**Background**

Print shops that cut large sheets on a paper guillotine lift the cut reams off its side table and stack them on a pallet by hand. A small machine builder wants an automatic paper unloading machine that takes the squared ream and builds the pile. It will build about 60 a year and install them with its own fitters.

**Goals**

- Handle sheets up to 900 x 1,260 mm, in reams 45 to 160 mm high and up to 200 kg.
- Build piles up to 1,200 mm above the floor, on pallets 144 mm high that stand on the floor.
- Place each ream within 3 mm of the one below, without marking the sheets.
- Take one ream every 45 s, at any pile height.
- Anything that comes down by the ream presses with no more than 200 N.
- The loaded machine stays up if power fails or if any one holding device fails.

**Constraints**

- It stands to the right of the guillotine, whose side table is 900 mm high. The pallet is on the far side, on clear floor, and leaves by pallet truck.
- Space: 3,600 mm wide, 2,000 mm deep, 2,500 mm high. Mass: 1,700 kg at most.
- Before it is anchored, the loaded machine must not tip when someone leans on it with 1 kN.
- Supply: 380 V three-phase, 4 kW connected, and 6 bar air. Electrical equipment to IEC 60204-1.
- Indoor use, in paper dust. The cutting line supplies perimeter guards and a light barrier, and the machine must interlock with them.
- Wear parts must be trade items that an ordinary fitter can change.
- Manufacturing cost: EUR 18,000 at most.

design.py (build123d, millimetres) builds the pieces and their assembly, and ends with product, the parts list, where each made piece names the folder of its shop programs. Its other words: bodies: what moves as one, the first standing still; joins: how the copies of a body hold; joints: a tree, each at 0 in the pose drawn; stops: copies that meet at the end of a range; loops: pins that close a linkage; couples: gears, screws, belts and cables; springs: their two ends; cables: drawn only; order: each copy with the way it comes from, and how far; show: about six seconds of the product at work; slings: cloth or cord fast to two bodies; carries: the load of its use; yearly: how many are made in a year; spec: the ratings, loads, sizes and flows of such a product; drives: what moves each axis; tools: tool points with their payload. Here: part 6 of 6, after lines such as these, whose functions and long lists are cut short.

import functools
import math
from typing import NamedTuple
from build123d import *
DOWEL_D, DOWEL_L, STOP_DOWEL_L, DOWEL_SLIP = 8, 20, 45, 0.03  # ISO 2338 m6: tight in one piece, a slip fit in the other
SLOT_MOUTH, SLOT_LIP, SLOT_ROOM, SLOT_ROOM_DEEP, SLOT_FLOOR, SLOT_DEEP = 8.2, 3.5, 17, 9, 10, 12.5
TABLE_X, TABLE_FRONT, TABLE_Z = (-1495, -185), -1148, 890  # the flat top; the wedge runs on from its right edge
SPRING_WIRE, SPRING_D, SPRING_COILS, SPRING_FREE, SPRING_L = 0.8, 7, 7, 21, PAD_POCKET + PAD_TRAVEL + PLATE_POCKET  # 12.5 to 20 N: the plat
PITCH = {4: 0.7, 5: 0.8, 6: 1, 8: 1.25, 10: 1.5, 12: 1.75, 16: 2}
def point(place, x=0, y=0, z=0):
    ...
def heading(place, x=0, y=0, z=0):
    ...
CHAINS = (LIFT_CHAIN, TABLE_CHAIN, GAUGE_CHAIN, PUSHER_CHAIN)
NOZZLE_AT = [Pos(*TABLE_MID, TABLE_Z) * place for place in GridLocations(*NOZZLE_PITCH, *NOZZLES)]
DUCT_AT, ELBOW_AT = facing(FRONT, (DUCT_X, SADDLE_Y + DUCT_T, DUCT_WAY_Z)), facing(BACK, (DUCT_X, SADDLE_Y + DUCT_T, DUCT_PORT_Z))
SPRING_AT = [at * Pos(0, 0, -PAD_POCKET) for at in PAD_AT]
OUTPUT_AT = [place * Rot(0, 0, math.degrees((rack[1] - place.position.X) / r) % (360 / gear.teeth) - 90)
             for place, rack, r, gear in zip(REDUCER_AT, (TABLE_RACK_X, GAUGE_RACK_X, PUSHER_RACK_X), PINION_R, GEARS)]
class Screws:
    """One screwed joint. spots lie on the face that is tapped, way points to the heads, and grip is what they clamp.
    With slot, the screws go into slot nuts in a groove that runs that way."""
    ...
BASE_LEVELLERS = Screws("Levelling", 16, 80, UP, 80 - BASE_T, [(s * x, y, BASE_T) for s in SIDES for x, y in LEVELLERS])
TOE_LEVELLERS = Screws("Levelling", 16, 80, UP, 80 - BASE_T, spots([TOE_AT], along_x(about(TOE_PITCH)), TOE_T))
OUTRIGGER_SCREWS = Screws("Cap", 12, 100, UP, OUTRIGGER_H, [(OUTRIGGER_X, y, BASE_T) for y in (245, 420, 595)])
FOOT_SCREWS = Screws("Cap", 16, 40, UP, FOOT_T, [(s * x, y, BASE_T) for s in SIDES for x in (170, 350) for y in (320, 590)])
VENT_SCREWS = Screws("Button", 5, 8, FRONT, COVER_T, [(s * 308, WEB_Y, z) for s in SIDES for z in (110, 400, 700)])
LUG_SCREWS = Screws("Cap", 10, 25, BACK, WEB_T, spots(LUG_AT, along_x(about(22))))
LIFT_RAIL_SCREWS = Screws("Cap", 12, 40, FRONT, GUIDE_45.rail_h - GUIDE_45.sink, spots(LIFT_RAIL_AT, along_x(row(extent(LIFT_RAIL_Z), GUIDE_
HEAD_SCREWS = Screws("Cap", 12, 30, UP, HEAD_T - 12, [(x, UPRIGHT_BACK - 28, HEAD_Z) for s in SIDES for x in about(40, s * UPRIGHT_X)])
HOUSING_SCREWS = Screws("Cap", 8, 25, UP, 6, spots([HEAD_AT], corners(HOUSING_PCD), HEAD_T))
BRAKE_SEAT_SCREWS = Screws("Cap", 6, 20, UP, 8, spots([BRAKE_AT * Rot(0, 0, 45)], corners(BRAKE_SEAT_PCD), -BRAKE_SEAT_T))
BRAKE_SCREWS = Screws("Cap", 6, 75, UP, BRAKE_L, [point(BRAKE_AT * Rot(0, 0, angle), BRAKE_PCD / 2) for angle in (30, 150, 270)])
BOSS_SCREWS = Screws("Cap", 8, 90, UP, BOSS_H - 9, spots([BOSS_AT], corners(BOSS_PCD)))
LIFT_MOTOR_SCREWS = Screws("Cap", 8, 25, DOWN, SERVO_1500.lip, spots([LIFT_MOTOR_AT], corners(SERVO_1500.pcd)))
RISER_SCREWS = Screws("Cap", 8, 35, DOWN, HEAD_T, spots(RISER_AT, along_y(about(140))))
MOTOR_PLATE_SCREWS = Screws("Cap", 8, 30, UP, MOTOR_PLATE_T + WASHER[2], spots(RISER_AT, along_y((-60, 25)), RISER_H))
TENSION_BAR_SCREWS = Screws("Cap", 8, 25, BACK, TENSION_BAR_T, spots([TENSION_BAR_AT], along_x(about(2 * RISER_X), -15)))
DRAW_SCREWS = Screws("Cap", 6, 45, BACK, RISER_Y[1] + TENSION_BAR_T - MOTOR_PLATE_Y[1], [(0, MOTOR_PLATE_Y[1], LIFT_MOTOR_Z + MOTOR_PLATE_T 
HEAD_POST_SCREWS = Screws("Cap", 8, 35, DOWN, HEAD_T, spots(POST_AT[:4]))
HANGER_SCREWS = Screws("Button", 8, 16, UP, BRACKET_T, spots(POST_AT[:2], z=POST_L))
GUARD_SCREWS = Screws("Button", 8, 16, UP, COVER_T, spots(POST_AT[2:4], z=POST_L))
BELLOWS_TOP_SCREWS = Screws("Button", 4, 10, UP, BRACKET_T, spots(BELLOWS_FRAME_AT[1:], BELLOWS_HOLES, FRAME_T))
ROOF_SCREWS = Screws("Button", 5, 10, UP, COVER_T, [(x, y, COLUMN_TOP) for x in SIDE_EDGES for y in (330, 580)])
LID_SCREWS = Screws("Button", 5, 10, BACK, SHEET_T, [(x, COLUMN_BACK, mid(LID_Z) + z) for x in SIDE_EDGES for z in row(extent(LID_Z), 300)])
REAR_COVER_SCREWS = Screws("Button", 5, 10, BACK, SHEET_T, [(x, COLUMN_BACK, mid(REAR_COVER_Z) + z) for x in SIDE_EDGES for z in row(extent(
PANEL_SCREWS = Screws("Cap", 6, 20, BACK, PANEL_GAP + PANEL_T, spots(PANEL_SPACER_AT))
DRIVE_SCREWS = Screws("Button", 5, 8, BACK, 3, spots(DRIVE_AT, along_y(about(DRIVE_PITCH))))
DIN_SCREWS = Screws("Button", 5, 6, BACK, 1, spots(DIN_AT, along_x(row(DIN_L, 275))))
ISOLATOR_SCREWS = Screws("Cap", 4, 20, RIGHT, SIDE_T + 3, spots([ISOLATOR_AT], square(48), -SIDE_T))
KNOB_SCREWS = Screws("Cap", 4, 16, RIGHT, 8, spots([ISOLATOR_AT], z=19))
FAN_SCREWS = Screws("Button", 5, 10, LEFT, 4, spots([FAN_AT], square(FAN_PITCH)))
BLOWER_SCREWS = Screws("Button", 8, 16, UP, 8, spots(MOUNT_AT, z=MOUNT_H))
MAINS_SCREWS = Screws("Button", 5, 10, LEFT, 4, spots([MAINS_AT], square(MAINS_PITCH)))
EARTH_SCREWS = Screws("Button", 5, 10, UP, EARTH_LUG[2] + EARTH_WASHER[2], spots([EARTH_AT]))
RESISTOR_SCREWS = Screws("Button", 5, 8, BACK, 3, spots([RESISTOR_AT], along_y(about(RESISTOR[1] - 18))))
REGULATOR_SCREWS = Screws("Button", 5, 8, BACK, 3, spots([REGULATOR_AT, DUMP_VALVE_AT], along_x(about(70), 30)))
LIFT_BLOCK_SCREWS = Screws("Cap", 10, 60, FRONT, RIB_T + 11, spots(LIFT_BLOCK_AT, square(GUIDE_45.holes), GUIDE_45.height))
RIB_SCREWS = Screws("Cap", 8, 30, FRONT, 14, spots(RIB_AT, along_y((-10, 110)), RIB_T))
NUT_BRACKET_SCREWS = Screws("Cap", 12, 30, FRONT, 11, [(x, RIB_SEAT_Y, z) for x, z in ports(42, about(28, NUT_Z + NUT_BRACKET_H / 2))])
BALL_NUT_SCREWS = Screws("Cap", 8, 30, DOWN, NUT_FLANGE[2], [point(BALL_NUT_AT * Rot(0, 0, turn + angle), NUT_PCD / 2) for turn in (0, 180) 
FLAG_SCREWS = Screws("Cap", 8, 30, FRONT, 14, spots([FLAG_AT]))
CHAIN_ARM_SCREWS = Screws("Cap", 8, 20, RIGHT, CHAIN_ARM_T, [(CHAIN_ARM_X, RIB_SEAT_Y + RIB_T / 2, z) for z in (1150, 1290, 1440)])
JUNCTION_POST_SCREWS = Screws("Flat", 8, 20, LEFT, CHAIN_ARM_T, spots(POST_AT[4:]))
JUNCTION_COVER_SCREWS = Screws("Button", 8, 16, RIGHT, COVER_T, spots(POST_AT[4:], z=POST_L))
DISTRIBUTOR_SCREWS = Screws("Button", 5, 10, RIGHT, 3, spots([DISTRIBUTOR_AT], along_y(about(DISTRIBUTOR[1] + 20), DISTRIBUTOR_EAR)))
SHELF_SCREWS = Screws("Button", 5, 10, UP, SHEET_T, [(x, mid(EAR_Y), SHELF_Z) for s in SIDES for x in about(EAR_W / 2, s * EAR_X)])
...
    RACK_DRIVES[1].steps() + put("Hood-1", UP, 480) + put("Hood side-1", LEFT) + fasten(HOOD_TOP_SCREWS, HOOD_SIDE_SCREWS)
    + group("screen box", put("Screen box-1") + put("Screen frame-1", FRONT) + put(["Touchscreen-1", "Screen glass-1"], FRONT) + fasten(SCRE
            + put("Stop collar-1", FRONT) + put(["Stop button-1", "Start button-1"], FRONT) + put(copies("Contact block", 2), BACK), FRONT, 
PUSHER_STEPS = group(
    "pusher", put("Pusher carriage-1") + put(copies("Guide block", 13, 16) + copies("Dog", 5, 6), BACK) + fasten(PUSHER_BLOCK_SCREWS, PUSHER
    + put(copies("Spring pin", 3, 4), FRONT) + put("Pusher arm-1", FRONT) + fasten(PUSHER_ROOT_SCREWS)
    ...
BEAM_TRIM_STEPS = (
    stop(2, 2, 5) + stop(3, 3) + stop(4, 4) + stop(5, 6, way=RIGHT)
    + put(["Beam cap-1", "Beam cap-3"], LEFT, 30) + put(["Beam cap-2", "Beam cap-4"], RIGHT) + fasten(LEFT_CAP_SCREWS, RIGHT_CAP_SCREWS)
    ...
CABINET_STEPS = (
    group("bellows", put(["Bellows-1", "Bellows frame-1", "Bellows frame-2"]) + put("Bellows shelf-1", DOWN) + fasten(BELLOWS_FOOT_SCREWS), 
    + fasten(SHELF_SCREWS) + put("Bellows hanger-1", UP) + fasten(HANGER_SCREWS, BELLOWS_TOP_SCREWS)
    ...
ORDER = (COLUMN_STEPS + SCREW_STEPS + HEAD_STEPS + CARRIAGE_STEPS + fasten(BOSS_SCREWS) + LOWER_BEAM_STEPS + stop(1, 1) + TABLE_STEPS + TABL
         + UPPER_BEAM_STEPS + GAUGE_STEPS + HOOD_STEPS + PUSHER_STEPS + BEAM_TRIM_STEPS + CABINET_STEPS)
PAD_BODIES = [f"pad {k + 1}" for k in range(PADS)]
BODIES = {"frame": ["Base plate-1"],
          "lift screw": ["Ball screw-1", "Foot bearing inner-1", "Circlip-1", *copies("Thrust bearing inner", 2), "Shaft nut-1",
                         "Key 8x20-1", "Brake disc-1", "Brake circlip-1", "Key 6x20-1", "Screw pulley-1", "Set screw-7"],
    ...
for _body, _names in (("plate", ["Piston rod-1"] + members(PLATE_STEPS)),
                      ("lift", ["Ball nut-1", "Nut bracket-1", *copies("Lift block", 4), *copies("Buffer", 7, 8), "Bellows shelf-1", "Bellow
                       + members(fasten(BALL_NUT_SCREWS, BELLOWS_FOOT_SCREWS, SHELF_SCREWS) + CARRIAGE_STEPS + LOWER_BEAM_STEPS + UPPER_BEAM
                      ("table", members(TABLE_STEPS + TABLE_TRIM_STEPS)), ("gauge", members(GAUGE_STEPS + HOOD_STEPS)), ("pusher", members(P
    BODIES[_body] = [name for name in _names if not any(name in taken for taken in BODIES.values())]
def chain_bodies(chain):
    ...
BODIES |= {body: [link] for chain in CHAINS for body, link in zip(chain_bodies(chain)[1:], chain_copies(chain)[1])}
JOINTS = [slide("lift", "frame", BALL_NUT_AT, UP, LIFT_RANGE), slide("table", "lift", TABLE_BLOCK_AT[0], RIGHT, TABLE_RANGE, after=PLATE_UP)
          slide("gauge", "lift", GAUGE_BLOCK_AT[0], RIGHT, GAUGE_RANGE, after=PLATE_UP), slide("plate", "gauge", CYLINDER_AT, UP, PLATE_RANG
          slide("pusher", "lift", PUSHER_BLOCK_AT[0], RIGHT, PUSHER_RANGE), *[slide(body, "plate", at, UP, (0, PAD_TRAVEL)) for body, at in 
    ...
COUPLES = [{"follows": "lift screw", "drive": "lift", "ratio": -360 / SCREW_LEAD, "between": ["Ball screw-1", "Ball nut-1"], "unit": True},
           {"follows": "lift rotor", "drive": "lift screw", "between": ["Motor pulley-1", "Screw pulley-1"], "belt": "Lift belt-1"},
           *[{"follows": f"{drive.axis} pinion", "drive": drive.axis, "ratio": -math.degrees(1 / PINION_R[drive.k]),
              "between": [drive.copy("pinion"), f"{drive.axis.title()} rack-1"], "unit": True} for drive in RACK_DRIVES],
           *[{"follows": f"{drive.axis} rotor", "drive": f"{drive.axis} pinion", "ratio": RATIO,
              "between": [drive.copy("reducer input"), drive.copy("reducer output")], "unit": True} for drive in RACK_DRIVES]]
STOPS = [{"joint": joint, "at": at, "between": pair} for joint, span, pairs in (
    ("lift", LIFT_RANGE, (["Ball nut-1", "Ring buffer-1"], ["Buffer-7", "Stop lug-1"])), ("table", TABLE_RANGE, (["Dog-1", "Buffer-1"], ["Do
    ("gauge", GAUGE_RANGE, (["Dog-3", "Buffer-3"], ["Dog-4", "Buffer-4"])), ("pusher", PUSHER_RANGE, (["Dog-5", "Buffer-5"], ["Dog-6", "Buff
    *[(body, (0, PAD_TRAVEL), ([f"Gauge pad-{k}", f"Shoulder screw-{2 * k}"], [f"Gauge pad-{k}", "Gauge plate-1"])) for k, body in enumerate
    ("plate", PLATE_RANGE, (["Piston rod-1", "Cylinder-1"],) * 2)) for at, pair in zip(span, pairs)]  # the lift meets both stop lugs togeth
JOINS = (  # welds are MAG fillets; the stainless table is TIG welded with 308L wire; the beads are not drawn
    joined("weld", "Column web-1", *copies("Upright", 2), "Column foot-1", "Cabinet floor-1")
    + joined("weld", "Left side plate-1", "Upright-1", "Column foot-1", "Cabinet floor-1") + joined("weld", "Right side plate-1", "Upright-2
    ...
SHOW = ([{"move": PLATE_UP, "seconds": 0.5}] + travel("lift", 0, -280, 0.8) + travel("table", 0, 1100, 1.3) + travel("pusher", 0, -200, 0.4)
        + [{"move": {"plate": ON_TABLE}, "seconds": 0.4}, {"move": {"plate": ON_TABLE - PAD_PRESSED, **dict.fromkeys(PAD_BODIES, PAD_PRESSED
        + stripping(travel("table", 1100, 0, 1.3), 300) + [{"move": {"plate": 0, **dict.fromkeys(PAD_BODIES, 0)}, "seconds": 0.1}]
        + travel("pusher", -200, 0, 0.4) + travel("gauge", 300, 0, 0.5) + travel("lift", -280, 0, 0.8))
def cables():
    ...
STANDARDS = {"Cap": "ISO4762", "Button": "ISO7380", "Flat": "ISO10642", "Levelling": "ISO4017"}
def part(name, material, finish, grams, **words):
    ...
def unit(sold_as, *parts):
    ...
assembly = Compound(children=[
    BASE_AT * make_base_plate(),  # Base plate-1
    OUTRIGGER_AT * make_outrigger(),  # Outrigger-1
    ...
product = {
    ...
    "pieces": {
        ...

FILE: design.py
        **unit("air cylinder ISO 15552 40 x 250, 6 bar, with two reed switches and a silencer",
               part("Cylinder", "aluminium", "aluminium", 1280), part("Piston rod", "steel", "chrome", 600)),
        **unit("5/3 solenoid valve G1/8, centre exhausted, 24 V 3 W, with flow controls", part("Valve", "aluminium", "aluminium", 300)),
        **unit("pilot-operated check valve G1/4, screw-in", part("Check valve", "aluminium", "aluminium", 55)),
        **unit("3/2 solenoid dump valve G1/4, 24 V 3 W, with soft start and pressure switch", part("Dump valve", "aluminium", "grey paint", 420)),

        **unit("3/2 direct-acting solenoid valve G1, 0 to 0.5 bar, 24 V 18 W, with vent silencer and hose tail", part("Air valve", "aluminium", "aluminium", 950)),
        **unit("signal hub 24 V, seven M8 sockets and one M12, with keyed plugs", part("Signal hub", "PBT-GF30", "grey plastic", 180)),
        **unit("plug-in distributor for motor, encoder, signal and air lines, 400 V 16 A, with keyed push-pull plugs", part("Distributor", "PA6-GF30", "black plastic", 1700)),
        **unit("touchscreen panel 24 V 8 W", part("Touchscreen", "PC-ABS", "#202020 plastic", 900), part("Screen glass", "glass", "#e4eef6 plastic", 60)),
        **unit("emergency stop button 22 mm, 40 mm mushroom, with collar", part("Stop button", "PA6", "red plastic", 35), part("Stop collar", "PA6", "#f0b400 plastic", 10)),
        **unit("push button 22 mm, green", part("Start button", "PA6", "#12926a plastic", 20)),
        **unit("contact block for 22 mm buttons, two contacts, 24 V 3 A", part("Contact block", "PA6", "black plastic", 30)),
        **unit("rotary isolator, three poles, 400 V 25 A, panel mounting",
               part("Isolator", "PA6 V0", "grey plastic", 200), part("Isolator plate", "PA6 V0", "#f0c020 plastic", 25),
               part("Isolator knob", "PA6 V0", "red plastic", 35)),
        **unit("filter fan 24 V 5 W, 55 m3/h", part("Filter fan", "ABS V0", "light grey plastic", 450)),
        **unit("servo drive 380 V, to 1.5 kW, 5.4 A, 14 A peak, with safe torque off and brake output", part("Servo drive", "PC-ABS V0", "dark grey plastic", 1700)),
        **unit("top-hat rail EN 60715 35 x 7.5, 580 long", part("DIN rail", "steel", "zinc steel", 200)),
        **unit("PLC 24 V, 24 inputs, 16 outputs, four bus axes", part("PLC", "PC-ABS V0", "light grey plastic", 600)),
        **unit("power supply 380 V to 24 V 10 A, for top-hat rail", part("Power supply", "PC-ABS V0", "grey plastic", 1000)),
        **unit("safety relay 24 V, two channels, inputs for stop button, safety edge and light barrier, four outputs", part("Safety relay", "PA6 V0", "yellow plastic", 330)),
        **unit("brake relay, two force-guided contacts in series, 24 V 6 A, with varistor", part("Brake relay", "PA6 V0", "yellow plastic", 180)),
        **unit("panel socket M12, eight poles, keyed, 24 V 2 A", part("Guard socket", "brass", "nickel", 25)),
        **unit("circuit breaker, three poles, 400 V C16", part("Breaker", "PA6 V0", "white plastic", 360)),
        **unit("contactor, three poles, 400 V 18 A, 24 V coil", part("Contactor", "PA6 V0", "grey plastic", 480)),
        **unit("row of 30 terminals 2.5 mm2 with earth terminals", part("Terminals", "PA6 V0", "grey plastic", 300)),
        **unit("side channel blower 380 V 750 W, 145 m3/h, with thermal cut-out and 140 mbar relief valve", part("Blower", "aluminium", "grey paint", 15000)),
        **unit("cable entry grommet 64 x 26", part("Inlet grommet", "rubber EPDM", "black rubber", 20)),
        **unit("mains inlet IEC 60309, five poles, 380 V 16 A, panel mounting", part("Mains inlet", "PA6 V0", "red plastic", 180)),
        **unit("toothed lock washer DIN 6798 A 5.3", part("Toothed washer", "spring steel", "zinc steel", 0.25)),
        **unit("rubber sleeve grommet 10 x 4", part("Lead grommet", "rubber EPDM", "black rubber", 2.3)),
        **unit("blind rubber grommet 16", part("Blind grommet", "rubber EPDM", "black rubber", 3)),
        **unit("shoulder screw 5 x 10, M4, 12.9", part("Shoulder screw", "alloy steel 12.9", "blackened steel", 4)),
        **unit("ring terminal M5 for 4 mm2 earth wire", part("Earth lug", "copper", "tin", 1.7)),
        **unit("slotted spring pin ISO 8752 5 x 28, heavy duty, 17.54 kN", part("Spring pin", "spring steel", "blackened steel", 2.567)),
        **unit("self-aligning rod coupler M12 x 1.25, 2 mm of float", part("Rod coupler", "steel", "zinc steel", 215)),
        **unit("gland lock nut M32 x 1.5", part("Gland nut", "brass", "nickel", 8)),
        **unit("worm drive hose clip DIN 3017 20 to 32", part("Hose clip", "stainless steel 304", "stainless steel", 15)),
        **unit("braking resistor 100 ohm, 500 W continuous, aluminium case, with thermal cut-out", part("Braking resistor", "aluminium", "aluminium", 1100)),
        **unit("rubber edge grommet 44 x 140 for 10 mm plate", part("Window grommet", "rubber EPDM", "black rubber", 24)),
        **unit("rubber edge grommet 260 x 100 for 6 mm plate", part("Floor grommet", "rubber EPDM", "black rubber", 40)),
        **unit("photoelectric sensor 24 V PNP, background suppression, 600 mm, swivel head", part("Pile sensor", "PBT-GF30", "black plastic", 32)),
        **unit("rubber mount 30 x 20, M8 stud and thread", part("Rubber mount", "rubber NR", "black rubber", 40)),
        **unit("air filter regulator G1/4, 10 bar, with lockable shut-off and bracket", part("Regulator", "aluminium", "grey paint", 400)),
        **unit("spacer sleeve 14 x 6.4 x 8", part("Panel spacer", "steel", "zinc steel", 7.6)),
        "Lock nut M16": {"bought": "ISO4032 M16"},
        "Dowel": {"bought": f"ISO2338 {DOWEL_D}x{DOWEL_L}"},
        "Stop dowel": {"bought": f"ISO2338 {DOWEL_D}x{STOP_DOWEL_L}"},
        "Washer M8": {"bought": "ISO7089 M8"},
        "Rod nut": {"bought": "ISO4035 M12x1.25"},
        "Set screw": {"bought": "ISO4026 M5x6"},
        **{joint.name: {"bought": f"{STANDARDS[joint.kind]} M{joint.d}x{joint.length}", **({"finish": "blackened steel"} if joint.kind == "Cap" else {})} for joint in Screws.joints},
        **{joint.nut: {"bought": f"T-slot nut for profile, slot 8, M{joint.d}, slide-in, with spring ball, steel", "material": "steel", "finish": "zinc steel", "grams": 15,
                       "threads": [{"male": False, "d": joint.d, "pitch": PITCH[joint.d], "from": (0, 0, -0.5), "to": (0, 0, 1.5 - SLOT_DEEP)}]} for joint in Screws.joints if joint.nut},
    },
    "bodies": BODIES,
    "joins": JOINS,
    "joints": JOINTS,
    "stops": STOPS,
    "couples": COUPLES,
    "loops": [{"between": chain_bodies(chain)[-2:], "at": point(chain.ends()[1]), "axis": heading(chain.start, z=1)} for chain in CHAINS],
    "slings": [["Bellows-1", "frame", "lift"]],  # the bellows only folds: it carries nothing and never comes taut
    "springs": [{"copy": f"Pad spring-{k + 1}", "from": [body, point(at)], "to": ["plate", point(at, z=SPRING_L)]} for k, (body, at) in enumerate(zip(PAD_BODIES, SPRING_AT))],
    "drives": [
        # 7.16 N m x 3 x 2 pi x 0.86 / 10 mm lead; 100 mm/s is 1800 rpm. The loaded lift turns the screw back with 12.5 N m; the screw's own brake holds 32, with or without the belt
        {"joint": "lift", "by": ["Lift motor-1", "Lift rotor-1"], "rated": 11500, "peak": 28000, "speed": 100, "brake": True},
        # 2.39 N m x 10 x 0.92 / 25 mm; 400 mm/s is 1530 rpm
        {"joint": "table", "by": ["Table motor-1", "Table rotor-1"], "rated": 880, "peak": 2400, "speed": 400, "brake": True},
        # 1.27 N m x 10 x 0.95 / 20 mm; 400 mm/s is 1910 rpm
        {"joint": "gauge", "by": ["Arm motor-1", "Arm rotor-1"], "rated": 600, "peak": 1200, "speed": 400},
        {"joint": "pusher", "by": ["Arm motor-2", "Arm rotor-2"], "rated": 600, "peak": 1200, "speed": 400},
        # 6 bar on the rod side lifts it; it comes down by its own weight, 160 N less the friction of the seals
        {"joint": "plate", "by": ["Cylinder-1", "Piston rod-1"], "rated": 630, "peak": 630, "speed": 150},
    ],
    "tools": [{"on": "Table top-1", "at": (-600, -510, TABLE_Z), "payload_kg": 200}],
    "carries": [{"on": ["Table top-1"], "newtons": 1960}],
    # Supply rails
    #   380 V, three phases and earth, 16 A: mains inlet, isolator, breaker; two contactors in series feed the four servo drives, a third the blower (1.9 A).
    #   Earth: from the inlet to its own screw in the column's foot, on to the terminals, and by a core of each power cable to the drives and motors.
    #   24 V 10 A from the power supply: PLC, safety relay, touchscreen, sensors, filter fan, the blower's contactor and air valve (0.8 A).
    #   Safe 24 V from the safety relay: safe torque off of all four drives, both drive contactors, the brake relay, the dump valve and the plate's valve.
    #   6 bar air: inlet grommet, regulator, dump valve, lift chain, distributor, gauge chain, valve, check valve, rod side of the cylinder.
    #   Table air: blower, air valve, 25 bore hose, elbow, duct, spine, nozzles. It is on to float a ream in and to strip it, and off while the table carries it.
    # Loads
    #   Lift motor (4.5 A, 11 A peak), its brake (0.9 A) and encoder: drive 1, two cables inside the cabinet. Drive 1 also feeds the braking resistor.
    #   Screw brake (1.7 A): brake relay, by its own lead. The relay feeds both lift brakes, and only while the safety relay and drive 1 both allow it.
    #   Table motor (2.2 A, 6 A peak) with its brake, gauge and pusher motors (1.3 A, 2.6 A peak), encoders: drives 2 to 4, lift chain, distributor, the axis's own chain.
    #   Lift switches and air valve: PLC, directly. Beam switches and the three light sensors: PLC inputs, by the distributor, the signal trunk and the terminals.
    #   The pile sensor finds the pile's top up to 1240, the ream eye from there to 1400.
    #   Touchscreen, start button, both valve coils and reed switches: PLC, by the signal hub, the gauge chain and the signal trunk.
    # Stopping
    #   Stop button (two channels) and safety edge reach the safety relay by the signal trunk, the line's light barrier and guard switches by the guard socket.
    #   Any of them cuts the safe 24 V: the drives lose their torque, three brakes close, the air is dumped, and the check valve holds the plate, which a hand can still lift.
    #   The lift stops in 11 mm. While only the edge is pressed, holding the start button lets it creep up; the screw brake closes again when it is let go.
    # Racks, screw, table and the gaps under the lowered lift lie open: the machine runs only with the line's guards plugged in, and these are not drawn
    "cables": cables(),
    "order": ORDER,
    "show": SHOW,
    "spec": {"grams": 1500000, "size": [3260, 1785, 2265], "volts": 380, "watts": 4000,
             "flows": [{"of": "air", "bar": 0.14, "in": point(ELBOW_AT, ELBOW_L - 3, 0, ELBOW_Z), "out": point(NOZZLE_AT[-1], z=-2), "bore": 2.5}]},
}
